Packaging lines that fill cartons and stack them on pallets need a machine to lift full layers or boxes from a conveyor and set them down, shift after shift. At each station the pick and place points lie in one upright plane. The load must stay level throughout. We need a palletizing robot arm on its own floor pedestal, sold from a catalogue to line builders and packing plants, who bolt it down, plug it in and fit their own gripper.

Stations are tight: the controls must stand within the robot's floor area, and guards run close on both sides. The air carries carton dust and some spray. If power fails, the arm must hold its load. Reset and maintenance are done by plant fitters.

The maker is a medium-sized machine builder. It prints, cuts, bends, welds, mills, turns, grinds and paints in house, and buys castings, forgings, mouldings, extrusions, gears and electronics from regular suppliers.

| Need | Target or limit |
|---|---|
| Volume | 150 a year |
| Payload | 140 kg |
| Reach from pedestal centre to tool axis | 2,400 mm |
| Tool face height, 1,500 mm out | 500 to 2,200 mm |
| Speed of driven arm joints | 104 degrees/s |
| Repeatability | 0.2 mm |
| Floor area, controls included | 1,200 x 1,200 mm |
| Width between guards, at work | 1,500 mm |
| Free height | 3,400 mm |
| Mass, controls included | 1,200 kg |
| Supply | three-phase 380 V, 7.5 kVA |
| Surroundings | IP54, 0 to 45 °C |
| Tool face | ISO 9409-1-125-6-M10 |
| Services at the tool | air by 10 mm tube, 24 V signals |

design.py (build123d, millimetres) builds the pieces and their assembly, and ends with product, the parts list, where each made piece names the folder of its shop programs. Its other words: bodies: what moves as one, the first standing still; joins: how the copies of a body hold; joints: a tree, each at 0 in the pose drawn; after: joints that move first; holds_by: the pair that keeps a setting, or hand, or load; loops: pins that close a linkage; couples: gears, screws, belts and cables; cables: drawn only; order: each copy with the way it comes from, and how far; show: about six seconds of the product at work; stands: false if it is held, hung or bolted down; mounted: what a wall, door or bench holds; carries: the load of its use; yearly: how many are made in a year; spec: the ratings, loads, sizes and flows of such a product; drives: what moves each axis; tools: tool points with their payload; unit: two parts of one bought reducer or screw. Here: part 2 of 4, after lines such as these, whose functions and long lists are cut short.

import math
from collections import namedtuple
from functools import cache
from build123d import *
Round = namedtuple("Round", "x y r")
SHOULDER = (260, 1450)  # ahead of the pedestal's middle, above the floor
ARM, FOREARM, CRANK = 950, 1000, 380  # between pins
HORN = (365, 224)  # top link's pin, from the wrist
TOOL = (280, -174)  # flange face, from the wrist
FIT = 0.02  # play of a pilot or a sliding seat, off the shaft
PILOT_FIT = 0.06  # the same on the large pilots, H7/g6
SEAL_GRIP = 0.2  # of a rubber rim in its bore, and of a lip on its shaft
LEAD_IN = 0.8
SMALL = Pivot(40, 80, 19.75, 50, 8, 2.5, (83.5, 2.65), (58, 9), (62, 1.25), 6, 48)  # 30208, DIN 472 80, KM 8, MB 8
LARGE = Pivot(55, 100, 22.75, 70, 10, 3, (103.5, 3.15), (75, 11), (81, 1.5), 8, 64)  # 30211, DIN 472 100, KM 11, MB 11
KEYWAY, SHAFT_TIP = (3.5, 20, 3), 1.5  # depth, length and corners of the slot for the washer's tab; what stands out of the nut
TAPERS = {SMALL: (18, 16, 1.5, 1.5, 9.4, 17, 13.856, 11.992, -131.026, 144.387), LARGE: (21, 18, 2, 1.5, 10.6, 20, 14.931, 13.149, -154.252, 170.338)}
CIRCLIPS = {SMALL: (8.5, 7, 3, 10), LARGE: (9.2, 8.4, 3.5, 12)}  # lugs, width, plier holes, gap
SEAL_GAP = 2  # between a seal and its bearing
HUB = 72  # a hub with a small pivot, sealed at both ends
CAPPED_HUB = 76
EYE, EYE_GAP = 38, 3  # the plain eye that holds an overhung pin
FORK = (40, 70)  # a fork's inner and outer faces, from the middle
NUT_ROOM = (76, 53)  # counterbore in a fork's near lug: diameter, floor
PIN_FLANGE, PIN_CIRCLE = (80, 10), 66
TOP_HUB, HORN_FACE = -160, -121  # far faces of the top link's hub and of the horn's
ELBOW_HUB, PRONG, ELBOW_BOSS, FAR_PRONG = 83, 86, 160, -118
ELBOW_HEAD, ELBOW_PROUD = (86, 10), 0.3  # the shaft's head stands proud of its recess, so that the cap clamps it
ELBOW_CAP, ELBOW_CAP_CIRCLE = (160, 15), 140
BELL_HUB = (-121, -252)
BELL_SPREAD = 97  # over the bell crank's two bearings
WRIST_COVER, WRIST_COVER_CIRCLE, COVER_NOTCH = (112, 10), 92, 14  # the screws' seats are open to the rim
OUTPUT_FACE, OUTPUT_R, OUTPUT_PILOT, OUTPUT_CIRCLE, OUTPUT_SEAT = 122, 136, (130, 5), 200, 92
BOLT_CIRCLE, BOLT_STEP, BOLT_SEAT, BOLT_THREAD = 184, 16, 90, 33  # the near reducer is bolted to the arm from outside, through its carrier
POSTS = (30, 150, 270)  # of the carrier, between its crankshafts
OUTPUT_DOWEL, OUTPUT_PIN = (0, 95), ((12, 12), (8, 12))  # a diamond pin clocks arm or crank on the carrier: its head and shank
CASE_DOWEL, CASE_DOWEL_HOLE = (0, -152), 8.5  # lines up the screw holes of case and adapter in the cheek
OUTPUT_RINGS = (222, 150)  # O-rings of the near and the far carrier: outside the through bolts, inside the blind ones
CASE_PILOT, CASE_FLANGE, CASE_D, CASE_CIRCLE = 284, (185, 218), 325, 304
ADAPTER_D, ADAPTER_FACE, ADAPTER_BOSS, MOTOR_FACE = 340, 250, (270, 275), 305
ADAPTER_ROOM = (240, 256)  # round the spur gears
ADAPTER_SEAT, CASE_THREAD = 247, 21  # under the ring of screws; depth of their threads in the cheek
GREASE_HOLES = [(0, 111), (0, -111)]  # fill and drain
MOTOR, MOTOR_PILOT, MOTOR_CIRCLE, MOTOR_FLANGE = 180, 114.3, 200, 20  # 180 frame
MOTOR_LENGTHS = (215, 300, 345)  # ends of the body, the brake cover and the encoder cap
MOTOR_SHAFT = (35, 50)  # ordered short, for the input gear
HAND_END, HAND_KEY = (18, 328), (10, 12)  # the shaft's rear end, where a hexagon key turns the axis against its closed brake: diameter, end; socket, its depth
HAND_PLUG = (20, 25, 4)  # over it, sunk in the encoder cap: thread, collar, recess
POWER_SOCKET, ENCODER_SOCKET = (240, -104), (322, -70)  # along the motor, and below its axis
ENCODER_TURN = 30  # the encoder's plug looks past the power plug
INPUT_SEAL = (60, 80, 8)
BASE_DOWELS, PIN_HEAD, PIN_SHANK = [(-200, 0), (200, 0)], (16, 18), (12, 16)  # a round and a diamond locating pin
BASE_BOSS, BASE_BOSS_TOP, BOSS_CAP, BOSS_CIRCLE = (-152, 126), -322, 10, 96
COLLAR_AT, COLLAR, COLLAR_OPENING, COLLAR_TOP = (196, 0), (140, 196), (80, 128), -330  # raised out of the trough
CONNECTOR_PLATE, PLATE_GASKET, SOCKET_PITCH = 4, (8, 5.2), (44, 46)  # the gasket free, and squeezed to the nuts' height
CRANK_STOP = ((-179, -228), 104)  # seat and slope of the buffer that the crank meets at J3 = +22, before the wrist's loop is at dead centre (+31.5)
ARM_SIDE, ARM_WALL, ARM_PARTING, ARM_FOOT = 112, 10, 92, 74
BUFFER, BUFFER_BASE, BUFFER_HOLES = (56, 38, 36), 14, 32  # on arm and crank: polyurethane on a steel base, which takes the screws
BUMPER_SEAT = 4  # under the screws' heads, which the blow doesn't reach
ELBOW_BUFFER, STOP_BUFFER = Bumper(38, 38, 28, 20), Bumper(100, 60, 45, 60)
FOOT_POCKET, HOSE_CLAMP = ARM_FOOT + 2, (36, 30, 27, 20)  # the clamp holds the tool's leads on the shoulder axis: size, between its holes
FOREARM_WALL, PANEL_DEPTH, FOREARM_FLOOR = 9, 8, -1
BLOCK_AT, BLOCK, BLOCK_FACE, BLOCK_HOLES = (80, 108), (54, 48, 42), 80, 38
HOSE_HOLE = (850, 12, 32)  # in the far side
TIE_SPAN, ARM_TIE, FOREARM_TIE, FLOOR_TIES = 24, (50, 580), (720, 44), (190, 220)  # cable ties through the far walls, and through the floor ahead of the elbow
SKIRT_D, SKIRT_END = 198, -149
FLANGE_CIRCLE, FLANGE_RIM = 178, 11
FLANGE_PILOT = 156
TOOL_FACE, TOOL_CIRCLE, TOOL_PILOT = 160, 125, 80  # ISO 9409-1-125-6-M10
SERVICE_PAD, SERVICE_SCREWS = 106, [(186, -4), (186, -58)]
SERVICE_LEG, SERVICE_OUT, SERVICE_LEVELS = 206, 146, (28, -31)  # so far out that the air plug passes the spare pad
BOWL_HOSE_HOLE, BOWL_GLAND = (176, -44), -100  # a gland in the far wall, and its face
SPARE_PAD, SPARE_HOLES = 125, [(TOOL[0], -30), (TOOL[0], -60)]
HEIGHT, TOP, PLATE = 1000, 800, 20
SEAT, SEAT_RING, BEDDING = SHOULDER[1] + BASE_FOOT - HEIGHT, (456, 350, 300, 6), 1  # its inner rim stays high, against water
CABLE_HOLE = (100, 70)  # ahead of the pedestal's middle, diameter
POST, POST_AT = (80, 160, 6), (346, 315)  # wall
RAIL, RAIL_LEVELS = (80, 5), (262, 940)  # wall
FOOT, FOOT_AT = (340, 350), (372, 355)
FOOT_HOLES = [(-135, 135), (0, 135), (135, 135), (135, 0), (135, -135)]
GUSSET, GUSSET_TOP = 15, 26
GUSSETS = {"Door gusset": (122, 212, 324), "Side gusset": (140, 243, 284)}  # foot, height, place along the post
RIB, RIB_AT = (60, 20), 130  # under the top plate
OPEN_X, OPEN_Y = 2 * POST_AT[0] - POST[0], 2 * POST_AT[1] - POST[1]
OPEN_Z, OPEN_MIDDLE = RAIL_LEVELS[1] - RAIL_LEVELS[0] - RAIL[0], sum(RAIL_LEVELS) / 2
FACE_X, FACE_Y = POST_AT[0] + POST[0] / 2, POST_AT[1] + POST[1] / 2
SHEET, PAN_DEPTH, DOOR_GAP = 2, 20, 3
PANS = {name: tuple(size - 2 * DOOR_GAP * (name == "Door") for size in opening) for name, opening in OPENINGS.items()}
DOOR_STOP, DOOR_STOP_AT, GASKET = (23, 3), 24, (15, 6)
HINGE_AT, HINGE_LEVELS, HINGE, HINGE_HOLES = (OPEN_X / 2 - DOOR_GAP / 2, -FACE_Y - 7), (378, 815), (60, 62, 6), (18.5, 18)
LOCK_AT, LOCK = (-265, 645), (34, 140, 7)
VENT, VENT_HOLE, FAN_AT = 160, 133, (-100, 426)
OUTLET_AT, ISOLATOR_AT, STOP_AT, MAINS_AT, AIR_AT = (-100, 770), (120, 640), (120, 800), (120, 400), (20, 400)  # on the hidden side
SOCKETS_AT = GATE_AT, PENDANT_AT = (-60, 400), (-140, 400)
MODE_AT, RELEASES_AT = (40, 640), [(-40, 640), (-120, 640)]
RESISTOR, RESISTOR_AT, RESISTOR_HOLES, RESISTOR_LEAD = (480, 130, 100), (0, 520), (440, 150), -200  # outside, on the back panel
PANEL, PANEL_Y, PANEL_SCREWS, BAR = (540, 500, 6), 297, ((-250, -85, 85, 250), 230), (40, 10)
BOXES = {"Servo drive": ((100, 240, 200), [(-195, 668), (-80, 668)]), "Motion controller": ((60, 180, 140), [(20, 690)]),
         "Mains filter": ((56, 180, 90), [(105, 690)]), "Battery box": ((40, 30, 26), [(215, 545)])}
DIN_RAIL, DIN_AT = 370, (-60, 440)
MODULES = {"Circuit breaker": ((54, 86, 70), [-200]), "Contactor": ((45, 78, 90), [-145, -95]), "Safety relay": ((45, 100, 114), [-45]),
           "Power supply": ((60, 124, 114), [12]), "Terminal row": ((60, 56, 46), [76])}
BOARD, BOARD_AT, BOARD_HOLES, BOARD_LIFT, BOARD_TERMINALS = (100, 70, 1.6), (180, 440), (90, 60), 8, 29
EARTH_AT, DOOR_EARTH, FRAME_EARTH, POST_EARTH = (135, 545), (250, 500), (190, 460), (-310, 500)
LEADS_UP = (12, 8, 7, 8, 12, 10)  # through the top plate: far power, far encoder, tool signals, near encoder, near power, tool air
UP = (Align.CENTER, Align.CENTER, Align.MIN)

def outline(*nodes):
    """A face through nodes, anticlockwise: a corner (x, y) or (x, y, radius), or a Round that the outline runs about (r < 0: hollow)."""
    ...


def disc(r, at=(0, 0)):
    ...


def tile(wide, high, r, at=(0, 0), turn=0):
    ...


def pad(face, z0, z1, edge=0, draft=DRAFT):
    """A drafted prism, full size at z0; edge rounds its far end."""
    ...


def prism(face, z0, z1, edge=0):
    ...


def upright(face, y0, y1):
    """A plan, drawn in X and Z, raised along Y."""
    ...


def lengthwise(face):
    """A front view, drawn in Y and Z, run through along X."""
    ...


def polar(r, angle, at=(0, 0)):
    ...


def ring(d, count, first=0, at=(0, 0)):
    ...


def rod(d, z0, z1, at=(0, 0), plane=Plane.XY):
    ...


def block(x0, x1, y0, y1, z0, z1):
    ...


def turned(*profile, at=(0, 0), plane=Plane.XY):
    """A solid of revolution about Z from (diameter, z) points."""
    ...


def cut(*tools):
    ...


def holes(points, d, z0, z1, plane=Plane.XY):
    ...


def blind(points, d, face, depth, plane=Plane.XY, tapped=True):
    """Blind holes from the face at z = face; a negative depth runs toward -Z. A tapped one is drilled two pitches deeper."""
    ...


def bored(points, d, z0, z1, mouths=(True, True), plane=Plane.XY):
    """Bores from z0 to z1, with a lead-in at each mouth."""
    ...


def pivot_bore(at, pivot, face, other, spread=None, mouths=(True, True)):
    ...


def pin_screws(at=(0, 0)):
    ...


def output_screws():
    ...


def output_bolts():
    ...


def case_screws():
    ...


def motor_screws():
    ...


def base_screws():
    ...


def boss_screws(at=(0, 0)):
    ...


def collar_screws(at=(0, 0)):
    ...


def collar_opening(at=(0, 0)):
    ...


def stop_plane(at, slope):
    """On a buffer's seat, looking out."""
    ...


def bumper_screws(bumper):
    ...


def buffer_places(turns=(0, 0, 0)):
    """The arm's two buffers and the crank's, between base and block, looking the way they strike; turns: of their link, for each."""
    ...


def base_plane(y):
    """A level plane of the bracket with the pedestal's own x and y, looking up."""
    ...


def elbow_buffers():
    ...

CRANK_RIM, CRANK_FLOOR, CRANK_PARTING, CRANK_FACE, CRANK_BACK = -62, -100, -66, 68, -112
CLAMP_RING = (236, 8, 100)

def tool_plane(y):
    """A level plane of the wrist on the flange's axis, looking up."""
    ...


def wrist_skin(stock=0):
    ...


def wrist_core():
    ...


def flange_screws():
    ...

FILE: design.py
def make_wrist():
    with BuildPart() as wrist:
        add(wrist_skin())
        cut(wrist_core())
        pivot_bore((0, 0), SMALL, -HUB / 2, HUB / 2)
        pivot_bore(HORN, SMALL, HORN_FACE, HORN_FACE + CAPPED_HUB + 5, mouths=(True, False))
        bored([(0, 0)], FLANGE_PILOT, 0, 8, (True, False), tool_plane(SKIRT_END))
        blind(flange_screws(), 8, 0, 20, tool_plane(SKIRT_END))
        blind([(FLANGE_CIRCLE / 2, 0)], 8, 0, 12, tool_plane(SKIRT_END), tapped=False)
        blind(SERVICE_SCREWS, 6, SERVICE_PAD, -12)
        blind(SPARE_HOLES, 6, SPARE_PAD, -10)
        holes([BOWL_HOSE_HOLE], 32, BOWL_GLAND, BOWL_GLAND + 15)  # M32 x 1.5
        holes([BOWL_HOSE_HOLE], 30.5, BOWL_GLAND, BOWL_GLAND + 18)
        holes([(SERVICE_SCREWS[0][0], SERVICE_LEVELS[1])], 14, 30, SERVICE_PAD + 1)
    return wrist.part


# ================================================================ turned pieces

def socket_seats(points, d, face, way=-1):
    """Counterbored holes for cap screws of size d, through to z = 0 or from it."""
    clear, head = {6: (6.6, 11), 12: (13.5, 20)}[d]
    holes(points, clear, -100, 100)
    holes(points, head, face, face - way * 100)


ADAPTER_LOW = CASE_FLANGE[1]  # the adapter's own zero
ADAPTER_COLLAR = 274  # where the turned face ends
ADAPTER_RECESS, ADAPTER_NECK, ADAPTER_SEAL, ADAPTER_PILOT = 14, 66, 268 - ADAPTER_LOW, 7


def adapter_skin(stock=0):
    face, boss, top = (z - ADAPTER_LOW for z in (ADAPTER_FACE, ADAPTER_BOSS[1], MOTOR_FACE))
    with BuildPart() as adapter:
        add(pad(disc(ADAPTER_D / 2 + stock + 1), -stock, face + stock) if stock else turned((0, 0), (ADAPTER_D - 2, 0), (ADAPTER_D, 1), (ADAPTER_D, face - 2), (ADAPTER_D - 4, face), (ADAPTER_COLLAR, face), (ADAPTER_COLLAR, face + 3), (0, face + 3)))
        add(pad(disc(ADAPTER_BOSS[0] / 2), face - 1, boss, edge=4))
        add(pad(tile(MOTOR + 4, MOTOR + 4, 20), boss - 1, top + stock))
        fillet([e for e in adapter.edges().filter_by_position(Axis.Z, boss, boss) if e.geom_type == GeomType.LINE or e.radius < 30], 4)
        room = pad(disc(ADAPTER_ROOM[0] / 2 + 1), -stock - 1, ADAPTER_ROOM[1] - ADAPTER_LOW, edge=4)
        cut(room)
    return adapter.part


def adapter_bore():
    """From the motor's side."""
    top = MOTOR_FACE - ADAPTER_LOW
    return [(MOTOR_PILOT + 2 * LEAD_IN, top), (MOTOR_PILOT, top - LEAD_IN), (MOTOR_PILOT, top - ADAPTER_PILOT), (INPUT_SEAL[1] + 2, top - ADAPTER_PILOT), (INPUT_SEAL[1], top - ADAPTER_PILOT - 2),
            (INPUT_SEAL[1], ADAPTER_SEAL), (ADAPTER_NECK, ADAPTER_SEAL), (ADAPTER_NECK, ADAPTER_ROOM[1] - ADAPTER_LOW - 2)]


def make_motor_adapter():
    top, boss = MOTOR_FACE - ADAPTER_LOW, ADAPTER_BOSS[1] - ADAPTER_LOW
    with BuildPart() as adapter:
        add(adapter_skin())
        cut(turned((0, top), *adapter_bore(), (0, adapter_bore()[-1][1])))
        cut(turned((0, 0), (CASE_PILOT + 2, 0), (CASE_PILOT, 2), (CASE_PILOT, ADAPTER_RECESS), (0, ADAPTER_RECESS)))
        socket_seats(case_screws(), 12, ADAPTER_SEAT - ADAPTER_LOW)
        cut(turned((0, 0), (CASE_DOWEL_HOLE, 0), (CASE_DOWEL_HOLE, 17), (0, 19.5), at=CASE_DOWEL))
        blind(motor_screws(), 12, top, -23)
        holes(GREASE_HOLES, 10, 20, boss)  # M10 x 1
        holes(GREASE_HOLES, 18, boss - 2, top)
    return adapter.part


def stepped(*steps):
    """A shaft's profile from (diameter, end) steps that get thinner along +Z, each with a lead-in."""
    points, z = [], 0
    for k, (d, end) in enumerate(steps):
        points += [(d - 2 * LEAD_IN, 0), (d, LEAD_IN)] if k == 0 else [(d, z)]
        lead = 1.2 if k == len(steps) - 1 else LEAD_IN
        points += [(d, end - lead), (d - 2 * lead, end)]
        z = end
    return points


def pin_profile(grip, length):
    """grip: from the flange to the first bearing; length: from there to the washer."""
    d, thick = PIN_FLANGE
    return stepped((d, thick), (SMALL.seat - FIT, thick + grip), (SMALL.shaft - FIT, thick + grip + length + SMALL.washer[1] + SMALL.nut[1] + SHAFT_TIP))


BEARING_START = SMALL.seal + SEAL_GAP
BEARING_SPREAD = HUB - 2 * BEARING_START
FORK_SLEEVE = NUT_ROOM[1] + 1 - BEARING_SPREAD / 2
LINK_PIN = pin_profile(EYE + EYE_GAP + BEARING_START, BEARING_SPREAD)
FORK_PIN = pin_profile(FORK[1] - BEARING_SPREAD / 2, BEARING_SPREAD + FORK_SLEEVE)
PIN_THREAD = 13  # M40 x 1.5
ELBOW_INNER = ELBOW_HUB - LARGE.seal - SEAL_GAP
BELL_INNER = BELL_HUB[0] - LARGE.seal - SEAL_GAP
ELBOW_END = ELBOW_BOSS + ELBOW_PROUD
ELBOW_SHAFT = stepped((ELBOW_HEAD[0], ELBOW_HEAD[1] + ELBOW_PROUD), (LARGE.seat - FIT, ELBOW_END - ELBOW_INNER),
                      (LARGE.shaft - FIT, ELBOW_END - BELL_INNER + BELL_SPREAD + LARGE.washer[1] + LARGE.nut[1] + SHAFT_TIP))
ELBOW_THREAD = 16  # M55 x 2


def keyway(pivot, end):
    cut(upright(tile(pivot.tab + 1, 2 * KEYWAY[1], KEYWAY[2], (0, end)), pivot.shaft / 2 - KEYWAY[0], pivot.shaft))


def make_pin(profile):
    with BuildPart() as pin:
        add(turned((0, 0), *profile, (0, profile[-1][1])))
        keyway(SMALL, profile[-1][1])
        socket_seats(pin_screws(), 6, 6.5, way=1)
    return pin.part


def make_link_pin():
    return make_pin(LINK_PIN)


def make_fork_pin():
    return make_pin(FORK_PIN)


def make_elbow_shaft():
    with BuildPart() as shaft:
        add(turned((0, 0), *ELBOW_SHAFT, (0, ELBOW_SHAFT[-1][1])))
        keyway(LARGE, ELBOW_SHAFT[-1][1])
    return shaft.part


def sleeve_sizes(pivot):
    return pivot.seat - FIT, pivot.shaft + 0.05, FORK_SLEEVE if pivot is SMALL else -ELBOW_INNER - BELL_INNER


def make_sleeve(pivot):
    outer, inner, length = sleeve_sizes(pivot)
    with BuildPart() as sleeve:
        add(turned((0, 0), *stepped((outer, length)), (0, length)))
        bored([(0, 0)], inner, 0, length)
    return sleeve.part


def make_fork_sleeve():
    return make_sleeve(SMALL)


def make_elbow_sleeve():
    return make_sleeve(LARGE)


# Each spacer is ground to suit its own hub, for 0.03 of preload with the nut tight: with circlips and outer rings pressed home, the inner rings are rolled in on a gauge sleeve
# of known length and their end play is read. That takes in bearings, circlips and grooves together, which may ask for 0.7 more than is drawn; the blank is 1 longer.
SPACERS = {"Pivot spacer": (SMALL, BEARING_SPREAD), "Forearm spacer": (LARGE, 2 * ELBOW_INNER), "Bell crank spacer": (LARGE, BELL_SPREAD)}


def spacer_sizes(name):
    pivot, spread = SPACERS[name]
    return pivot.spacer, pivot.shaft + 0.2, spread - 2 * TAPERS[pivot][0]


def make_spacer(name):
    outer, inner, length = spacer_sizes(name)
    with BuildPart() as spacer:
        add(turned((0, 0), (outer - 1, 0), (outer, 0.5), (outer, length - 0.5), (outer - 1, length), (0, length)))
        bored([(0, 0)], inner, 0, length)
    return spacer.part


def make_pivot_spacer():
    return make_spacer("Pivot spacer")


def make_forearm_spacer():
    return make_spacer("Forearm spacer")


def make_bell_crank_spacer():
    return make_spacer("Bell crank spacer")


def lid_profile(d, thick):
    return [(d - 1, 0), (d, 0.5), (d, thick - 1.5), (d - 3, thick)]


def make_lid(d, thick, screws, size, notch=0):
    seat = thick - size - 0.5
    with BuildPart() as lid:
        add(turned((0, 0), *lid_profile(d, thick), (0, thick)))
        socket_seats(screws, size, seat)
        if notch:
            with BuildSketch(Plane.XY.offset(seat)):
                for x, y in screws:
                    SlotCenterPoint((2 * x, 2 * y), (x, y), notch)
            extrude(amount=thick, mode=Mode.SUBTRACT)
    return lid.part


def make_elbow_cap():
    return make_lid(*ELBOW_CAP, ring(ELBOW_CAP_CIRCLE, 6, 30), 6)


def make_wrist_cover():
    return make_lid(*WRIST_COVER, ring(WRIST_COVER_CIRCLE, 4, 45), 6, COVER_NOTCH)


def make_boss_cap():
    return make_lid(BASE_BOSS[1], BOSS_CAP, boss_screws(), 6)


PIVOT_CAP = (NUT_ROOM[0] + 0.08, 70, CRANK_FACE - NUT_ROOM[1], 2)  # pressed in, and drilled and pulled for service: outside, inside, height, top


def make_pivot_cap():
    outer, inner, high, top = PIVOT_CAP
    with BuildPart() as cap:
        add(turned((0, 0), *stepped((outer, high)), (0, high)))
        holes([(0, 0)], inner, 0, high - top)
    return cap.part


def make_clamp_ring():
    with BuildPart() as clamp:
        with BuildSketch():
            Circle(CLAMP_RING[0] / 2)
            Circle(CLAMP_RING[2] / 2, mode=Mode.SUBTRACT)
        extrude(amount=CLAMP_RING[1])
        holes(output_screws(), 17.5, 0, CLAMP_RING[1])
    return clamp.part


FLANGE_HIGH, FLANGE_SPIGOT, FLANGE_HOLE, TOOL_PILOT_DEPTH = SKIRT_END - TOOL[1], 5, 50, 8
FLANGE_STEP = FLANGE_HIGH - FLANGE_RIM
FLANGE_PROFILE = [(TOOL_FACE - 2, 0), (TOOL_FACE, 1), (TOOL_FACE, FLANGE_STEP), (SKIRT_D - 4, FLANGE_STEP), (SKIRT_D, FLANGE_STEP + 2), (SKIRT_D, FLANGE_HIGH - 0.5), (SKIRT_D - 1, FLANGE_HIGH),
                  (FLANGE_PILOT - PILOT_FIT, FLANGE_HIGH), (FLANGE_PILOT - PILOT_FIT, FLANGE_HIGH + FLANGE_SPIGOT - LEAD_IN), (FLANGE_PILOT - PILOT_FIT - 2 * LEAD_IN, FLANGE_HIGH + FLANGE_SPIGOT)]


def tool_screws():
    return ring(TOOL_CIRCLE, 6, 30)


def make_tool_flange():
    with BuildPart() as flange:
        add(turned((0, 0), *FLANGE_PROFILE, (0, FLANGE_PROFILE[-1][1])))
        holes([(0, 0)], FLANGE_HOLE, 0, 50)
        bored([(0, 0)], TOOL_PILOT, 0, TOOL_PILOT_DEPTH, (True, False))
        blind(tool_screws(), 10, 0, 18)
        blind([(TOOL_CIRCLE / 2, 0)], 10, 0, 12, tapped=False)
        holes(flange_screws(), 9, 0, 50)
        holes([(FLANGE_CIRCLE / 2, 0)], 8.1, 0, 50)
    return flange.part


# ================================================================ pedestal and sheet metal

def make_top_plate():
    with BuildPart() as plate:
        with BuildSketch():
            RectangleRounded(TOP, TOP, 12)
        extrude(amount=PLATE)
        holes(base_screws(), 22, 0, PLATE)
        holes(BASE_DOWELS, PIN_SHANK[0], 0, PLATE)
        holes([(CABLE_HOLE[0], 0)], CABLE_HOLE[1], 0, PLATE)
    return plate.part


def setting_holes():
    """They hold the seat ring on the mill, and on a flat setting plate while its bedding cures."""
    return ring((SEAT_RING[1] + SEAT_RING[2]) / 2 - 4, 8)


def seat_face():
    with BuildSketch() as face:
        Circle(SEAT_RING[0] / 2)
        Circle(SEAT_RING[2] / 2, mode=Mode.SUBTRACT)
        for points, d in ((base_screws(), 22), (BASE_DOWELS, PIN_HEAD[0] + 2)):
            with Locations(*points):
                Circle(d / 2, mode=Mode.SUBTRACT)
    return face.face()


def make_seat_ring():
    outer, rim, _, thick = SEAT_RING
    with BuildPart() as seat:
        extrude(seat_face(), amount=thick)
        cut(make_ring(rim, outer + 2, thick).translate((0, 0, SEAT - BEDDING)))
        holes(setting_holes(), 6.6, 0, thick)
    return seat.part


def make_seat_bedding():
    with BuildPart() as bedding:
        extrude(seat_face(), amount=BEDDING)
    return bedding.part


def make_foot():
    with BuildPart() as foot:
        with BuildSketch():
            RectangleRounded(*FOOT, 10)
        extrude(amount=PLATE)
        holes(FOOT_HOLES, 22, 0, PLATE)  # M20 anchors
        holes([(POST_AT[0] - FOOT_AT[0], POST_AT[1] - FOOT_AT[1])], 22, 0, PLATE)  # vents the post
    return foot.part


def make_gusset(name):
    long, high, _ = GUSSETS[name]
    with BuildPart() as gusset:
        with BuildSketch():
            Polygon((0, 0), (long, 0), (long, 40), (GUSSET_TOP, high), (0, high), align=None)
        extrude(amount=GUSSET)
    return gusset.part


def make_door_gusset():
    return make_gusset("Door gusset")


def make_side_gusset():
    return make_gusset("Side gusset")


def make_tube(wide, high, wall, length):
    with BuildPart() as tube:
        with BuildSketch():
            RectangleRounded(wide, high, 1.5 * wall)
            RectangleRounded(wide - 2 * wall, high - 2 * wall, 0.5 * wall, mode=Mode.SUBTRACT)
        extrude(amount=length)
    return tube.part


def make_post():
    return make_tube(*POST, HEIGHT - 2 * PLATE)


def hinge_screws(side):
    """x and z of the hinges' screws: side 1 in the post, -1 in the door."""
    return [(HINGE_AT[0] + side * HINGE_HOLES[0], z + k * HINGE_HOLES[1]) for z in HINGE_LEVELS for k in (-1, 1)]


def make_hinge_post():
    with BuildPart() as post:
        add(make_post())
        holes([(x - POST_AT[0], z - PLATE) for x, z in hinge_screws(1)], 6, POST[1] / 2 - POST[2] - 1, POST[1] / 2, Plane.XZ)
    return post.part


def make_rail(length):
    with BuildPart() as rail:
        add(make_tube(RAIL[0], RAIL[0], RAIL[1], length))
        holes([(0, length / 2)], 6, 0, RAIL[0], Plane.XZ)  # vent for welding
    return rail.part


def make_long_rail():
    return make_rail(OPEN_X)


def make_short_rail():
    return make_rail(OPEN_Y)


def make_top_rib():
    with BuildPart() as rib:
        Box(OPEN_X, RIB[0], RIB[1], align=UP)
    return rib.part


def make_panel_bar():
    with BuildPart() as bar:
        Box(OPEN_X, *BAR, align=UP)
        holes([(x, 0) for x in PANEL_SCREWS[0]], 8, 0, BAR[1])
    return bar.part


def pan_openings(name):
    """What is cut in a pan's face, seen from outside about its middle: (x, y, diameter) or (x, y, side, "square")."""
    found = {"Door": [*((*p, 6.6) for p in hinge_screws(-1)), (*LOCK_AT, 22.5), (LOCK_AT[0], LOCK_AT[1] - 100, 4.5)],
             "Fan panel": [(*FAN_AT, VENT_HOLE, "square")],
             "Switch panel": [(*OUTLET_AT, VENT_HOLE, "square"), (*ISOLATOR_AT, 22.5), (*STOP_AT, 22.5), (*MAINS_AT, 25.5), (*AIR_AT, 14.5), *((*at, 20.5) for at in SOCKETS_AT),
                              *((*at, 22.5) for at in (MODE_AT, *RELEASES_AT))],
             "Back panel": [(RESISTOR_AT[0] + RESISTOR_LEAD, RESISTOR_AT[1], 25.5), *((*p, 6.6) for p in resistor_screws(RESISTOR_AT))]}
    return [(x, z - OPEN_MIDDLE, *rest) for x, z, *rest in found.get(name, [])]


def make_pan(name):
    """A face at z = 0 with four flanges bent toward -Z."""
    # The corners are welded shut before painting; they are drawn open, as bent
    wide, high = PANS[name]
    bend = 2 * SHEET
    with BuildPart() as pan:
        for across, along, plane in ((wide, high, Plane.XZ), (high, wide, Plane.YZ)):
            with BuildSketch(plane):
                a = across / 2
                add(outline((-a, -PAN_DEPTH), (SHEET - a, -PAN_DEPTH), (SHEET - a, -SHEET, SHEET), (a - SHEET, -SHEET, SHEET), (a - SHEET, -PAN_DEPTH), (a, -PAN_DEPTH), (a, 0, bend), (-a, 0, bend)))
            extrude(amount=along / 2 - bend, both=True)
        for x, y, size, *square in pan_openings(name):
            cut(prism(tile(size, size, 1, (x, y)), -5, 1) if square else rod(size, -5, 1, (x, y)))
    return pan.part


def make_door():
    return make_pan("Door")


def make_back_panel():
    return make_pan("Back panel")


def make_fan_panel():
    return make_pan("Fan panel")


def make_switch_panel():
    return make_pan("Switch panel")


def make_floor_pan():
    return make_pan("Floor pan")


def make_frame(wide, high, rim, thick):
    with BuildPart() as frame:
        with BuildSketch():
            Rectangle(wide, high)
            RectangleRounded(wide - 2 * rim, high - 2 * rim, 6, mode=Mode.SUBTRACT)
        extrude(amount=thick)
    return frame.part


def make_door_stop():
    return make_frame(*PANS["Back panel"], *DOOR_STOP)


def box_screws(name):
    (_, high, _), places = BOXES[name]
    return [(x, z + k * (high / 2 + 9)) for x, z in places for k in (-1, 1)]


def gear_screws():
    return [p for name in BOXES for p in box_screws(name)] + [(DIN_AT[0] + k * (DIN_RAIL / 2 - 10), DIN_AT[1]) for k in (-1, 1)]


def board_screws():
    return [(BOARD_AT[0] + x * BOARD_HOLES[0] / 2, BOARD_AT[1] + y * BOARD_HOLES[1] / 2) for x in (-1, 1) for y in (-1, 1)]


def panel_screws():
    return [(x, OPEN_MIDDLE + z * PANEL_SCREWS[1]) for x in PANEL_SCREWS[0] for z in (-1, 1)]


def on_panel(points):
    return [(x, z - OPEN_MIDDLE) for x, z in points]


def make_mounting_panel():
    with BuildPart() as panel:
        with BuildSketch():
            RectangleRounded(*PANEL[:2], 5)
        extrude(amount=PANEL[2])
        for points, d in ((panel_screws(), 9), (gear_screws(), 5), (board_screws(), 3), ([EARTH_AT], 6)):
            holes(on_panel(points), d, 0, PANEL[2])
    return panel.part


SERVICE_SHEET, SERVICE_SIZE = 3, (168, SERVICE_OUT + 20, -70, 50)  # heel of the foot, end of the leg, lower and upper edge
SERVICE_HOLES = (20.5, 14.5)


def make_service_bracket():
    heel, end, low, high = SERVICE_SIZE
    t, x, z = SERVICE_SHEET, SERVICE_LEG, SERVICE_PAD
    with BuildPart() as bracket:
        add(upright(outline((heel, z), (x + t, z, 2 * t), (x + t, end), (x, end), (x, z + t, t), (heel, z + t)), low, high))
        holes(SERVICE_SCREWS, 6.6, z, z + t)
        holes([(SERVICE_SCREWS[0][0], y) for y in SERVICE_LEVELS], 14, z, z + t)
        for y, d in zip(SERVICE_LEVELS, SERVICE_HOLES):
            holes([(y, SERVICE_OUT)], d, x, x + t, Plane.YZ)
    return bracket.part


def base_socket(x, y):
    return x * SOCKET_PITCH[0] / 2, y * SOCKET_PITCH[1]


# place on the connector plate, and turn of the mouth: near and far motor; near and far encoder, tool signals
POWER_SOCKETS = [(base_socket(1, -1), 0), (base_socket(1, 1), 180)]
SIGNAL_SOCKETS = [(base_socket(-1, -1), 0), (base_socket(-1, 1), 180), (base_socket(1, 0), 90)]
AIR_UNION = base_socket(-1, 0)


def make_connector_plate():
    with BuildPart() as plate:
        add(prism(tile(*COLLAR, 14), 0, CONNECTOR_PLATE))
        for points, d in ((collar_screws(), 6.6), ([at for at, _ in POWER_SOCKETS + SIGNAL_SOCKETS], 20.5), ([AIR_UNION], 14.5)):
            holes(points, d, 0, CONNECTOR_PLATE)
    return plate.part


def make_plate_gasket():
    with BuildPart() as gasket:
        add(prism(tile(*COLLAR, 14), 0, PLATE_GASKET[0]))
        cut(prism(collar_opening(), 0, PLATE_GASKET[0]))
        holes(collar_screws(), 12, 0, PLATE_GASKET[0])
    return gasket.part


def make_brake_board():
    with BuildPart() as board:
        Box(*BOARD, align=UP)
        holes([(x - BOARD_AT[0], z - BOARD_AT[1]) for x, z in board_screws()], 3.2, 0, BOARD[2])
    return board.part


# ================================================================ bought: reducer (z = 0 its output face) and motor (z = 0 its mounting face)

PLANETS = ring(126, 3, 90)
PINION = (24, 103, 128)  # pitch diameter, from, to
KEY = (10, 8, 36)  # ISO 773 10 x 8 x 36


def make_reducer_case():
    a, b = (z - OUTPUT_FACE for z in CASE_FLANGE)
    d = CASE_PILOT - PILOT_FIT
    with BuildPart() as case:
        add(turned((262, 18), (d - 2, 18), (d, 19), (d, a), (CASE_D, a), (CASE_D, b), (d, b), (d, 100), (d - 4.8, 100), (d - 4.8, 104), (d, 104), (d, 107), (d - 2, 108),
                   (262, 108), (262, 84), (244, 84), (244, 48), (262, 48)))
        add([rod(8, 48, 84, p) for p in ring(244, 40)])
        holes(case_screws(), 13, a, b)
        holes([CASE_DOWEL], CASE_DOWEL_HOLE, a, b)
    return case.part


def carrier_posts(more=0):
    return [outline(Round(*polar(58, a), 12 + more), *(Round(*polar(BOLT_CIRCLE / 2, a + k * BOLT_STEP), 13 + more) for k in (-1, 0, 1))) for a in POSTS]


def make_reducer_carrier(through):
    """Its maker sells it with through holes, or with blind threads."""
    groove = OUTPUT_RINGS[not through] - 1
    with BuildPart() as carrier:
        add(turned((36, 8), (OUTPUT_PILOT[0], 8), (OUTPUT_PILOT[0], 0), (groove, 0), (groove, 2.4), (groove + 8, 2.4), (groove + 8, 0), (243, 0), (245, 1), (245, 27), (232, 27), (232, 28), (222, 28), (222, 48), (36, 48)))
        add([*(prism(post, 48, 84) for post in carrier_posts()), turned((36, 84), (222, 84), (222, 104), (232, 104), (232, 106), (36, 106))])
        holes(PLANETS, 30, 30, 106)
        holes([OUTPUT_DOWEL], OUTPUT_PIN[1][0], 0, 14)
        if through:
            holes(output_bolts(), 17.5, 0, BOLT_SEAT)
            holes(output_bolts(), 26, BOLT_SEAT, 106)
        else:
            holes(output_screws(), 16, 0, 30)
    return carrier.part


def make_cycloid_disc():
    with BuildPart() as wheel:
        with BuildSketch():
            Circle(117)
            with Locations(*ring(238, 39)):
                Circle(6, mode=Mode.SUBTRACT)
        extrude(amount=16)
        holes([(0, 0)], 40, 0, 16)
        holes(PLANETS, 46, 0, 16)
        cut(*(prism(post, 0, 16) for post in carrier_posts(3)))
    return wheel.part


def make_reducer_crankshaft():
    """With its spur gear, drawn to the pitch circle."""
    gear = 2 * math.hypot(*PLANETS[0]) - PINION[0] - 0.2
    with BuildPart() as shaft:
        add(turned((0, 30), (30, 30), (30, 49), (46, 49), (46, 83), (30, 83), (30, 108), (gear, 108), (gear, 121), (58, 121), (58, 118), (46, 118), (46, 121), (26, 121), (26, 125), (0, 125)))
    return shaft.part


def make_ring(inner, outer, wide):
    with BuildPart() as plain:
        add(turned((inner, 0), (outer, 0), (outer, wide), (inner, wide)))
    return plain.part


def make_input_gear():
    end, floor = MOTOR_FACE - OUTPUT_FACE - 5, MOTOR_FACE - OUTPUT_FACE - MOTOR_SHAFT[1]
    d, start, shoulder = PINION
    with BuildPart() as gear:
        add(turned((9, start), (d, start), (d, shoulder - 2), (INPUT_SEAL[0] - 4, shoulder - 2), (INPUT_SEAL[0], shoulder + 2), (INPUT_SEAL[0], end), (MOTOR_SHAFT[0], end), (MOTOR_SHAFT[0], floor), (9, floor)))
        cut(block(-KEY[0] / 2, KEY[0] / 2, 0, MOTOR_SHAFT[0] / 2 + 3.3, floor, end))
    return gear.part


def make_key():
    with BuildPart() as key:
        with BuildSketch(Plane.XZ):
            SlotOverall(KEY[2], KEY[0], rotation=90)
        extrude(amount=-KEY[1])
    return key.part


KEY_AT = (0, MOTOR_SHAFT[0] / 2 - 5, -28)

def make_motor_housing():
    body, cover, cap = MOTOR_LENGTHS
    corner = [(88, 46), (78, 60), (60, 60, 8), (60, 78), (46, 88)]
    quarters = [(*tuple(Vector(*n[:2]).rotate(Axis.Z, a))[:2], *n[2:]) for a in (0, 90, 180, 270) for n in corner]
    down = Plane(origin=(0, 0, 0), x_dir=(1, 0, 0), z_dir=(0, -1, 0))
    with BuildPart() as housing:
        with BuildSketch():
            RectangleRounded(MOTOR, MOTOR, 20)
        extrude(amount=MOTOR_FLANGE)
        add([rod(MOTOR_PILOT - FIT, -3, 0), prism(outline(*quarters), MOTOR_FLANGE, body)])
        add(turned((0, body), (166, body), (166, cover - 12), (150, cover), (104, cover), (104, cap - 8), (90, cap), (0, cap)))
        add([rod(9, body, body + 5, p) for p in ((x * a, y * b) for x in (-1, 1) for y in (-1, 1) for a, b in [(54, 74)])])  # heads of the tie screws
        holes(ring(100, 4, 45), 14, cover + 18, cap)  # flutes of the encoder cap, with its screws
        add([rod(7, cover + 18, cover + 22, p) for p in ring(95, 4, 45)])
        for (z, y), wide, stub in ((POWER_SOCKET, 44, 32), (ENCODER_SOCKET, 32, 22)):
            add([block(-wide / 2, wide / 2, y, -40, z - wide / 2, z + wide / 2), rod(stub, -y, 12 - y, (0, z), down)])
        cut(turned((0, -3), (42, -3), (42, 2), (80, 2), (80, 20), (110, 24), (156, 24), (156, 194), (62, 194), (62, 214), (40, 214), (40, 222), (140, 222), (140, 286), (76, 292), (76, 334), (0, 334)))
        holes(motor_screws(), 13.5, 0, MOTOR_FLANGE)
        holes([(0, 0)], HAND_PLUG[0], cap - 12, cap + 1)
        holes([(0, 0)], HAND_PLUG[1] + 1, cap - HAND_PLUG[2], cap + 1)
    return housing.part


def make_motor_stator():
    with BuildPart() as stator:
        add(turned((108, 28), (146, 28), (146, 45), (156, 45), (156, 175), (146, 175), (146, 191), (108, 191), (108, 175), (101.4, 175), (101.4, 45), (108, 45)))
    return stator.part


def make_motor_rotor():
    d, length = MOTOR_SHAFT
    with BuildPart() as rotor:
        add(turned((0, -length), (d - 2, -length), (d, 1 - length), (d, -3), (40, -3), (40, 20), (48, 20), (48, 45), (100, 45), (100, 175), (38, 175), (38, 198), (30, 198), (30, 280), (HAND_END[0], 280), HAND_END, (0, HAND_END[1])))
        cut(make_key().translate(KEY_AT))
        holes([(0, 0)], 8, -length, 22 - length)
        with BuildSketch(Plane.XY.offset(HAND_END[1])):
            RegularPolygon(HAND_KEY[0] / 2, 6, major_radius=False)
        extrude(amount=-HAND_KEY[1], mode=Mode.SUBTRACT)
    return rotor.part


def make_motor_brake():
    with BuildPart() as brake:
        add(turned((30.4, 0), (140, 0), (140, 8), (120, 8), (120, 20), (136, 20), (136, 56), (44, 56), (44, 20), (30.4, 20)))
    return brake.part


def make_motor_encoder():
    with BuildPart() as encoder:
        add(turned((HAND_END[0] + 0.2, 0), (76, 0), (76, 4), (60, 4), (60, 32), (HAND_END[0] + 0.2, 32)))
    return encoder.part


def make_motor_end_plug():
    """The key for the shaft's end opens it too."""
    d, collar, recess = HAND_PLUG
    with BuildPart() as plug:
        add(turned((0, -6), (d, -6), (d, 0), (collar, 0), (collar, recess - 0.5), (0, recess - 0.5)))
        with BuildSketch(Plane.XY.offset(recess - 0.5)):
            RegularPolygon(HAND_KEY[0] / 2, 6, major_radius=False)
        extrude(amount=-7, mode=Mode.SUBTRACT)
    return plug.part


def make_plug(stub, d, length):
    """An angled plug: it hangs along -Z from its coupling nut, and its lead leaves along -Y."""
    out = Plane(origin=(0, 0, -length), x_dir=(1, 0, 0), z_dir=(0, -1, 0))
    with BuildPart() as plug:
        add(turned((stub, 0), (d, 0), (d, -0.35 * length), (0.8 * d, -0.4 * length), (0.8 * d, -0.6 * length), (0.9 * d, -0.6 * length), (0.9 * d, -0.7 * length), (0.72 * d, -0.7 * length),
                   (0.72 * d, -length - 0.26 * d), (0.5 * d, -length - 0.38 * d), (0, -length - 0.38 * d), (0, -13), (stub, -13)))
        add(turned((0, 0), (0.6 * d, 0), (0.6 * d, 0.7 * d), (0.45 * d, d), (0, d), plane=out))
    return plug.part


POWER_PLUG, ENCODER_PLUG = (32, 48, 66), (22, 38, 52)
BASE_PLUG, BASE_MOUTH = (23, 26, 62), (14, 26)  # thread, diameter, length; where it starts on its socket
BASE_COLLAR = (27, 4)  # behind the socket's thread


def mouth_plane():
    return Plane(origin=(0, -BASE_MOUTH[0], BASE_MOUTH[1]), x_dir=(1, 0, 0), z_dir=(0, -1, 0))


def make_base_socket():
    """An angled bulkhead socket; its mouth looks along -Y, and has a collar on which the plug's coupling nut tightens."""
    with BuildPart() as socket:
        add(turned((0, -12), (20, -12), (20, 0), (28, 0), (28, 4), (25, 5), (25, BASE_MOUTH[1] + 10), (19, BASE_MOUTH[1] + 14), (0, BASE_MOUTH[1] + 14)))
        add([rod(BASE_PLUG[0], -BASE_MOUTH[0], 12, plane=mouth_plane()), rod(BASE_COLLAR[0], -BASE_COLLAR[1], 0, plane=mouth_plane())])
    return socket.part


def make_base_plug():
    stub, d, length = BASE_PLUG
    with BuildPart() as plug:
        add(turned((stub, 0), (d, 0), (d, 20), (d - 3, 21), (d - 3, length - 14), (d - 1, length - 13), (d - 1, length - 5), (16, length), (0, length), (0, 13), (stub, 13)))
    return plug.part


def make_gland(thread, d, length, bore, under=12):
    with BuildPart() as gland:
        add(turned((bore, -under), (thread, -under), (thread, 0), (0.9 * d, 0), (0.9 * d, 0.45 * length), (d, 0.45 * length), (d, 0.8 * length), (0.7 * d, length), (bore, length)))
        with BuildSketch():
            RegularPolygon(0.53 * d, 6)
            Circle(bore / 2, mode=Mode.SUBTRACT)
        extrude(amount=0.2 * length)
    return gland.part


# ================================================================ bought: bearings, seals, fasteners

def make_outer_ring(pivot):
    """z = 0 is its back; the inner ring's back is at the bearing's width."""
    _, wide, _, corner, _, _, angle, _, apex, _ = TAPERS[pivot]
    slope = math.tan(math.radians(angle))
    with BuildPart() as cup:
        Cylinder(pivot.bore / 2, wide, align=UP)
        fillet(cup.edges().filter_by(GeomType.CIRCLE).sort_by(Axis.Z)[0], corner)
        Cone(0.04 - apex * slope, 0.04 + (wide - apex) * slope, wide, align=UP, mode=Mode.SUBTRACT)
    return cup.part


def make_inner_ring(pivot):
    """With its rollers and cage."""
    wide, _, corner, _, roller, count, angle, lean, apex, along = TAPERS[pivot]
    half, long, back = math.radians(angle - lean), 0.68 * wide, pivot.wide
    slope, low, high = math.tan(math.radians(lean) - half), back - 0.87 * wide, back - 0.19 * wide
    r_low, r_high = (low - apex) * slope + 0.05, (high - apex) * slope + 0.05
    cage, flare = (pivot.shaft + pivot.bore) / 4 + 0.2 * roller, 0.41 * wide * math.tan(math.radians(lean))
    with BuildPart() as cone:
        with Locations((0, 0, (low + high) / 2)):
            Cone(cage - flare, cage + flare, 0.82 * wide)
            Cone(cage - flare - 0.12 * roller, cage + flare - 0.12 * roller, 0.82 * wide, mode=Mode.SUBTRACT)
        with Locations(*[Rot(0, 0, 360 * k / count) * Pos(0, 0, apex) * Rot(0, lean, 0) * Pos(0, 0, along) for k in range(count)]):
            Cone((along - long / 2) * math.tan(half), (along + long / 2) * math.tan(half), long)
        with BuildSketch(Plane.XZ):
            Polygon((pivot.shaft / 2, back - wide), (r_low + 0.12 * roller, back - wide), (r_low + 0.12 * roller, low), (r_low, low), (r_high, high),
                    (r_high + 0.35 * roller, high), (r_high + 0.35 * roller, back), (pivot.shaft / 2, back), align=None)
        revolve(axis=Axis.Z)
        fillet(cone.edges().filter_by(GeomType.CIRCLE).group_by(Axis.Z)[-1].sort_by(SortBy.RADIUS)[0], corner)
    return cone.part


def make_seal(shaft, outer, wide, grip=SEAL_GRIP):
    shaft, outer = shaft - grip, outer + grip
    with BuildPart() as seal:
        add(turned((shaft + 3, 0), (outer - 1, 0), (outer, 0.8), (outer, wide), (outer - 4, wide), (outer - 4, 2.5), (shaft + 7, 2.5), (shaft + 7, 0.9 * wide), (shaft + 2, 0.9 * wide), (shaft, 0.72 * wide), (shaft + 3, 0.3 * wide)))
    return seal.part


def make_circlip(pivot):
    lug, wide, hole, gap = CIRCLIPS[pivot]
    outer = pivot.groove[0] / 2
    reach, across = outer - lug + hole, gap / 2 + hole
    turn = math.asin(across / reach)
    with BuildPart() as clip:
        with BuildSketch() as flat:
            Circle(outer + wide)
            with Locations((0, -0.2 * wide)):
                Circle(outer - 0.8 * wide, mode=Mode.SUBTRACT)
            with Locations(Rot(0, 0, math.degrees(turn)) * Pos(-gap / 4, -outer)):
                Rectangle(2 * hole + gap / 2, 2 * lug)
            mirror(about=Plane.YZ)
            Circle(outer, mode=Mode.INTERSECT)
            Rectangle(gap, 2 * outer, align=(Align.CENTER, Align.MAX), mode=Mode.SUBTRACT)
            fillet(flat.vertices(), 0.2 * wide)
            with Locations(*[(side * across, -reach * math.cos(turn)) for side in (-1, 1)]):
                Circle(hole / 2, mode=Mode.SUBTRACT)
        extrude(amount=pivot.clip)
    return clip.part


def make_shaft_nut(pivot):
    d, wide = pivot.nut
    with BuildPart() as nut:
        add(turned((pivot.shaft, 0), (d - 8, 0), (d, 2), (d, wide), (pivot.shaft, wide)))
        with PolarLocations(d / 2, 4):
            Box(5, 6, 3 * wide, mode=Mode.SUBTRACT)
    return nut.part


def make_tab_washer(pivot):
    """Its tab lies in the keyway; one tooth is bent up into a slot of the nut."""
    (d, thick), root = pivot.washer, pivot.nut[0] / 2 - 2.3
    with BuildPart() as washer:
        add(turned((pivot.shaft + 0.2, 0), (2 * root, 0), (2 * root, thick), (pivot.shaft + 0.2, thick)))
        add([block(root - 2, d / 2, -2.5, 2.5, 0, thick).rotate(Axis.Z, 360 * k / 13) for k in range(1, 13)])
        add([block(root - 2, root + thick, -2.5, 2.5, 0, thick), block(root, root + thick, -2.5, 2.5, 0, 6)])
        add(block(-pivot.tab / 2, pivot.tab / 2, pivot.shaft / 2 - 2.5, pivot.shaft / 2 + 2, 0, thick))
    return washer.part


def make_end_cap(bore):
    with BuildPart() as cap:
        add(turned((0, 0), (bore - 6, 0), (bore - 6, -6), (bore - 1, -6), (bore + SEAL_GRIP, -5), (bore + SEAL_GRIP, 0), (bore + 10, 0), (bore + 10, 2), (bore + 8, 3), (0, 3)))
    return cap.part


def make_o_ring(bore, cord):
    with BuildPart() as o_ring:
        Torus((bore + cord) / 2, cord / 2)
    return o_ring.part


HEADS = {3: (5.5, 2.5), 4: (7, 3), 5: (8.5, 4), 6: (10, 5), 8: (13, 6), 12: (18, 10), 16: (24, 14), 20: (30, 17)}


@cache
def make_cap_screw(d, length):
    """ISO 4762."""
    head, key = HEADS[d]
    with BuildPart() as screw:
        add(turned((0, -length), (d - 1, -length), (d, 0.5 - length), (d, 0), (head, 0), (head, 0.9 * d), (head - 0.2 * d, d), (0, d)))
        with BuildSketch(Plane.XY.offset(d)):
            RegularPolygon(key / 2, 6, major_radius=False)
        extrude(amount=-0.55 * d, mode=Mode.SUBTRACT)
    return screw.part


def make_sunk_screw(length):
    """ISO 10642 M6."""
    with BuildPart() as screw:
        add(turned((0, -length), (5, -length), (6, 0.5 - length), (6, -3.72), (13.4, 0), (0, 0)))
        with BuildSketch():
            RegularPolygon(2, 6, major_radius=False)
        extrude(amount=-2.5, mode=Mode.SUBTRACT)
    return screw.part


def make_nut(d, flats, high):
    with BuildPart() as nut:
        with BuildSketch():
            RegularPolygon(flats / 2, 6, major_radius=False)
            Circle(d / 2, mode=Mode.SUBTRACT)
        extrude(amount=high)
    return nut.part


def make_dowel(d, length):
    with BuildPart() as dowel:
        Cylinder(d / 2, length, align=UP)
        chamfer(dowel.edges().filter_by(GeomType.CIRCLE), 0.1 * d)
    return dowel.part


def make_locating_pin(head, foot, diamond=False):
    """Its head, g6, stands on z = 0, and its shank is p6. A diamond pin's head bears on two narrow lands, across X."""
    d, high, shank, long = head[0] - FIT, head[1], foot[0] + FIT, foot[1]
    with BuildPart() as pin:
        add(turned((0, -long), (shank - 2, -long), (shank, 1.5 - long), (shank, 0), (d, 0), (d, high - 4), (d - 2, high), (0, high)))
        if diamond:
            cut(*(block(-d, d, 0.39 * d, d, 0, high).rotate(Axis.Z, half + lean) for half in (0, 180) for lean in (-55, 55)))
    return pin.part


def make_grease_nipple():
    with BuildPart() as nipple:
        add(turned((2, -5.5), (6, -5.5), (6, 3), (4.5, 4), (4.5, 6), (6.5, 7.5), (6.5, 8.5), (4, 10), (2, 10)))
        with BuildSketch():
            RegularPolygon(3.5, 6, major_radius=False)
            Circle(1, mode=Mode.SUBTRACT)
        extrude(amount=3)
    return nipple.part


def make_relief_valve():
    with BuildPart() as valve:
        add(turned((2, -5.5), (6, -5.5), (6, 3), (5, 3.5), (5, 6), (6.5, 6), (6.5, 7.5), (0, 7.5), (0, 5), (2, 5)))
        with BuildSketch():
            RegularPolygon(3.5, 6, major_radius=False)
            Circle(1, mode=Mode.SUBTRACT)
        extrude(amount=3)
    return valve.part


def make_grease_plug():
    with BuildPart() as plug:
        add(turned((0, -8), (10, -8), (10, 0), (14, 0), (14, 3), (0, 3)))
        with BuildSketch(Plane.XY.offset(3)):
            RegularPolygon(2.5, 6, major_radius=False)
        extrude(amount=-5, mode=Mode.SUBTRACT)
    return plug.part


def make_bumper(bumper):
    with BuildPart() as buffer:
        Box(*bumper[:3], align=UP)
        fillet(buffer.edges().filter_by(Axis.Z) + buffer.edges().group_by(Axis.Z)[-1], 3)
        socket_seats(bumper_screws(bumper), 6, BUMPER_SEAT)
    return buffer.part


def make_buffer():
    with BuildPart() as buffer:
        add(pad(tile(*BUFFER[:2], 6), 0, BUFFER[2], edge=3, draft=2))
    return buffer.part


BUFFER_SEAT = 28  # of the base's screws, above their link


def make_buffer_base():
    side = Plane(origin=(0, -BUFFER[1] / 2, -BUFFER_BASE / 2), x_dir=(1, 0, 0), z_dir=(0, 1, 0))
    with BuildPart() as base:
        add(prism(tile(*BUFFER[:2], 2), -BUFFER_BASE, 0))
        holes(ring(BUFFER_HOLES, 2), 6.6, 0, BUFFER[1], side)
        holes(ring(BUFFER_HOLES, 2), 11, BUFFER_SEAT, BUFFER[1], side)
    return base.part


# ================================================================ bought: fittings and controls

def make_connector_block():
    wide, high, deep = BLOCK
    with BuildPart() as connector:
        add([prism(tile(wide, high, 4), 0, deep, edge=2), block(-wide / 2 - 3, wide / 2 + 9, -high / 2 + 1, 2, 6, deep - 6)])
        holes([(0, 0)], 20, 0, 12)
        screws = [(x * BLOCK_HOLES / 2, 0) for x in (-1, 1)]
        holes(screws, 5.5, 0, deep)
        holes(screws, 10, 8, deep)
    return connector.part


def make_bulkhead(thread, d, length):
    """The outer half of a bulkhead socket or coupling; its thread points to -Z."""
    with BuildPart() as fitting:
        add(turned((6, -12), (thread, -12), (thread, 0), (d, 0), (d, 0.35 * length), (0.85 * d, 0.38 * length), (0.85 * d, length), (6, length)))
        with BuildSketch():
            RegularPolygon(0.62 * d, 6)
            Circle(3, mode=Mode.SUBTRACT)
        extrude(amount=7)
    return fitting.part


def make_elbow_back(thread, d):
    """The inner half, screwed on from behind; its lead leaves along -Y."""
    reach = SERVICE_LEG - SERVICE_SCREWS[0][0]
    with BuildPart() as back:
        add(turned((thread, 0), (d, 0), (d, 12), (0.8 * d, 14), (0.8 * d, reach + 9), (0, reach + 9), (0, 12), (thread, 12)))
        add(rod(13, 0, 20, (0, reach), Plane.XZ))
        cut(rod(7, 0, reach + 5), rod(6, 0, 20, (0, reach), Plane.XZ))
    return back.part


def make_dust_cap():
    with BuildPart() as cap:
        add(turned((0, -8), (6, -8), (6, 0), (20, 0), (20, 10), (17, 12), (17, 30), (0, 30)))
    return cap.part


def make_cable_grommet():
    """It has a lip on each side of the plate."""
    d = CABLE_HOLE[1]
    with BuildPart() as grommet:
        add(turned((d - 8, -3), (d + 1, -3), (d + 3, 0), (d, 0), (d, PLATE), (d + 12, PLATE), (d + 12, PLATE + 3), (d - 8, PLATE + 3)))
    return grommet.part


def make_hose_clamp():
    """Both halves, shut on the two leads."""
    long, wide, high, span = HOSE_CLAMP
    with BuildPart() as clamp:
        add(prism(tile(long, wide, 3), 0, high))
        holes([(0, 0)], 6.6, 0, high)
        for x, lead in ((-1, LEADS_UP[2]), (1, LEADS_UP[5])):
            holes([(x * span / 2, high / 2)], lead, -wide, wide, Plane.XZ)
    return clamp.part


def make_hose_grommet():
    d = HOSE_HOLE[2]
    with BuildPart() as grommet:
        add(turned((d - 4, -2), (d + 6, -2), (d + 6, 0), (d, 0), (d, FOREARM_WALL - 1), (d - 2, FOREARM_WALL), (d - 4, FOREARM_WALL), (d - 6, FOREARM_WALL - 2), (d - 6, 0)))
    return grommet.part


def make_cable_tie():
    """Through two holes in a wall whose outside is at z = 0, and round the leads inside."""
    band, wide, high = 1.3, 4.8, ARM_WALL + max(LEADS_UP[2], LEADS_UP[5]) + 0.5
    with BuildPart() as tie:
        add(upright(tile(TIE_SPAN + band, high + 2 * band, 2 + band, (0, high / 2)), -wide / 2, wide / 2))
        cut(upright(tile(TIE_SPAN - band, high, 2, (0, high / 2)), -wide, wide))
        add(block(-4, 4, -4, 4, -5.5, 0))
    return tie.part


def make_hinge_leaf(side):
    """About the pin, z along it: side 1 the post's leaf, -1 the door's."""
    wide, high, thick = HINGE
    stand = -FACE_Y - HINGE_AT[1]
    knuckles = [(-high / 2, -15.2), (15.2, high / 2)] if side > 0 else [(-15, 15)]
    face = Plane(origin=(0, stand - thick, 0), x_dir=(1, 0, 0), z_dir=(0, -1, 0))
    with BuildPart() as leaf:
        add(upright(tile(wide / 2 - 6.5, high, 3, (side * (wide / 4 + 3.25), 0)), stand - thick, stand))
        for z0, z1 in knuckles:
            add([rod(12, z0, z1), block(side * 2, side * 11, stand - thick, stand - 1.5, z0, z1)])
        add(rod(6, -high / 2, high / 2)) if side > 0 else holes([(0, 0)], 6.1, -high, high)
        cut(*(turned((0, 0), (13.44, 0), (6.6, -3.42), (6.6, -thick), (0, -thick), at=(side * HINGE_HOLES[0], k * HINGE_HOLES[1]), plane=face) for k in (-1, 1)))
    return leaf.part


CAM_AT = -DOOR_STOP_AT - DOOR_STOP[1]


def make_lock_housing():
    wide, high, thick = LOCK
    with BuildPart() as housing:
        add([pad(tile(wide, high, 12, (0, 25 - high / 2)), 0, thick, edge=2, draft=5), rod(22, -18, 0)])
        holes([(0, 0)], 12.1, -18, thick)
        holes([(0, -100)], 4, 0, 6)
    return housing.part


def make_lock_handle():
    with BuildPart() as handle:
        add([pad(tile(20, 118, 9, (0, -45)), LOCK[2] + 0.2, LOCK[2] + 9, edge=3, draft=5), rod(12, CAM_AT, LOCK[2] + 1), block(-4, 4, -4, 4, CAM_AT - 3.8, CAM_AT)])
        holes([(0, 0)], 5, CAM_AT - 4, CAM_AT + 12)
    return handle.part


def make_lock_cam():
    with BuildPart() as cam:
        add(prism(tile(45, 18, 6, (-12.5, 0)), -4, 0))
        cut(block(-4, 4, -4, 4, -4, 0))
        for side in (1, -1):  # ramps that draw the door in
            cut(lengthwise(outline(*[(side * 2, 0), (side * 10, -3.2), (side * 10, 0)][::side])) & block(-40, -14, -10, 10, -4, 0))
    return cam.part


def make_vent(deep):
    """A louvred filter that snaps into a square hole; a deep one holds the fan."""
    inner = VENT_HOLE - 1
    with BuildPart() as vent:
        add([pad(tile(VENT, VENT, 6), 0, 12, edge=3, draft=8), block(-inner / 2, inner / 2, -inner / 2, inner / 2, -deep, 0)])
        add([block(x * (inner / 2 - 1), x * (inner / 2 + 1), -15, 15, -SHEET - 3, -SHEET) for x in (-1, 1)])
        cut(block(-63, 63, -63, 63, -12, 4), rod(118, -deep, -12), *(block(-63, 63, 12 * k - 3, 12 * k + 3, 3, 13) for k in range(-5, 6)))
        if deep > 30:
            add([rod(50, -deep, -20), block(-62, 62, -4, 4, -deep, 4 - deep)])
            add([block(22, 56, -14, 14, -1, 1).rotate(Axis.X, 30).translate((0, 0, -38)).rotate(Axis.Z, 72 * k) for k in range(5)])
    return vent.part


def make_operator(kind):
    """The outer half of a switch for a 22 mm hole."""
    with BuildPart() as operator:
        add(rod(22, -14, 0))
        if kind == "stop":
            add(turned((0, 0), (30, 0), (30, 14), (20, 14), (20, 22), (40, 22), (40, 30), (30, 36), (0, 38)))
        elif kind == "isolator":
            add([prism(tile(66, 66, 6), 0, 6), rod(52, 6, 16), block(-6, 6, -26, 26, 16, 34)])
        elif kind == "key":
            add([turned((0, 0), (30, 0), (30, 12), (20, 14), (20, 22), (0, 22)), block(-1.2, 1.2, -11, 11, 22, 44)])
        else:
            add(turned((0, 0), (30, 0), (30, 16), (25, 16), (25, 10), (0, 10)))
    return operator.part


def resistor_screws(at=(0, 0)):
    return [(at[0] + x * RESISTOR_HOLES[0] / 2, at[1] + y * RESISTOR_HOLES[1] / 2) for x in (-1, 1) for y in (-1, 1)]


def make_braking_resistor():
    """A slotted guard on two feet, which are bedded in sealant; its leads leave through a sealed nipple."""
    long, high, deep = RESISTOR
    with BuildPart() as resistor:
        add([prism(tile(long, high, 4), 20, deep), turned((0, -12), (25, -12), (25, 0), (36, 0), (36, 20), (0, 20), at=(RESISTOR_LEAD, 0))])
        for x in (-RESISTOR_HOLES[0] / 2, RESISTOR_HOLES[0] / 2):
            add([prism(tile(24, RESISTOR_HOLES[1] + 20, 4, (x, 0)), 0, 2), block(x - 12, x + 12, -high / 2 + 5, high / 2 - 5, 2, 20)])
        cut(*(block(x - 4, x + 4, -high, high, 30, deep - 10) for x in range(-160, 221, 20)))
        holes(resistor_screws(), 6.6, 0, 2)
    return resistor.part


def make_contact_block(wide, high, deep):
    with BuildPart() as contacts:
        Box(wide, high, deep, align=UP)
        holes([(0, 0)], 22, 0, 14)
    return contacts.part


def make_box(name):
    """Gear on a back plate with a screw above and below; its terminals are on the front."""
    (wide, high, deep), _ = BOXES[name]
    with BuildPart() as box:
        add([block(-wide / 2, wide / 2, -high / 2 - 16, high / 2 + 16, 0, 3), prism(tile(wide, high, 3), 3, deep - 8)])
        add([block(-wide / 2 + 6, wide / 2 - 6, y * 0.15 * high, y * 0.45 * high, deep - 8, deep) for y in (-1, 1)])
        if name == "Servo drive":
            cut(*(block(x - 2.5, x + 2.5, -high / 2, high / 2, 6, 60) for x in range(-40, 41, 10)))  # heat sink
        holes([(0, k * (high / 2 + 9)) for k in (-1, 1)], 5.5, 0, 3)
    return box.part


def make_din_rail():
    """EN 60715, 35 x 7.5."""
    with BuildPart() as rail:
        with BuildSketch(Plane.YZ):
            Polygon((-13.5, 0), (13.5, 0), (13.5, 6.5), (17.5, 6.5), (17.5, 7.5), (12.5, 7.5), (12.5, 1), (-12.5, 1), (-12.5, 7.5), (-17.5, 7.5), (-17.5, 6.5), (-13.5, 6.5), align=None)
        extrude(amount=DIN_RAIL / 2, both=True)
        holes([(k * (DIN_RAIL / 2 - 10), 0) for k in (-1, 1)], 5.5, 0, 1)
    return rail.part


def make_module(name):
    """Gear that clips onto the rail."""
    (wide, high, deep), _ = MODULES[name]
    with BuildPart() as module:
        add([block(-wide / 2, wide / 2, -high / 2, high / 2, 3, deep - 14), block(-wide / 2, wide / 2, -high / 4, high / 4, deep - 14, deep)])
        cut(block(-wide, wide, -17.5, 17.5, 6.5, 7.5), block(-wide, wide, -17, 17, 0, 7))
    return module.part


def make_weld_stud():
    """ISO 13918 PT M6 x 12."""
    with BuildPart() as stud:
        add(turned((0, 0), (7.5, 0), (7.5, 1), (6, 1), (6, 11.5), (5, 12), (0, 12)))
    return stud.part


def make_cable_lug():
    with BuildPart() as lug:
        add([prism(outline(Round(0, 0, 6), (-3, -14), (3, -14)), 0, 1), block(-3, 3, -24, -12, 0, 5)])
        holes([(0, 0)], 6.4, 0, 1)
    return lug.part


# ================================================================ places

def facing(origin, x_dir, z_dir):
    return Location(Plane(origin=origin, x_dir=x_dir, z_dir=z_dir))


def side(x, z, y=0):
    """Z toward the door side."""
    return facing((x, y, z), (1, 0, 0), (0, -1, 0))


FLIP = Rot(0, 180, 0)
AT_SHOULDER = side(*SHOULDER)
AT_ELBOW = AT_SHOULDER * Pos(0, ARM)
AT_WRIST = AT_ELBOW * Pos(FOREARM, 0)
AT_TOOL = AT_WRIST * tool_plane(TOOL[1]).location
AT_BOSS = AT_SHOULDER * base_plane(BASE_BOSS_TOP).location * Pos(BASE_BOSS[0], 0)
SIDES = [AT_SHOULDER, AT_SHOULDER * FLIP]  # J2 near, J3 far
REDUCERS, ADAPTERS, MOTORS = ([s * Pos(0, 0, z) for s in SIDES] for z in (OUTPUT_FACE, ADAPTER_LOW, MOTOR_FACE))
POWER_PLUGS, ENCODER_PLUGS = ([m * facing((0, y, z), (-1, 0, 0), (0, 1, 0)) * Rot(0, 0, way * turn) for m, way in zip(MOTORS, (1, -1))]
                              for (z, y), turn in ((POWER_SOCKET, 0), (ENCODER_SOCKET, ENCODER_TURN)))
BUFFERS = [AT_SHOULDER * place for place in buffer_places()]
BUMPERS = [(bumper, AT_SHOULDER * plane.location) for bumper, plane in (*elbow_buffers(), (STOP_BUFFER, stop_plane(*CRANK_STOP)))]
AT_COLLAR = AT_SHOULDER * base_plane(COLLAR_TOP).location * Pos(*COLLAR_AT)
AT_CONNECTORS = AT_COLLAR * Pos(0, 0, PLATE_GASKET[1])
BASE_SOCKETS = [AT_CONNECTORS * Pos(*at, CONNECTOR_PLATE) * Rot(0, 0, turn) for at, turn in POWER_SOCKETS + SIGNAL_SOCKETS]
BASE_PLUGS = [socket * mouth_plane().location for socket in BASE_SOCKETS]
AT_UNION = AT_CONNECTORS * Pos(*AIR_UNION, CONNECTOR_PLATE)
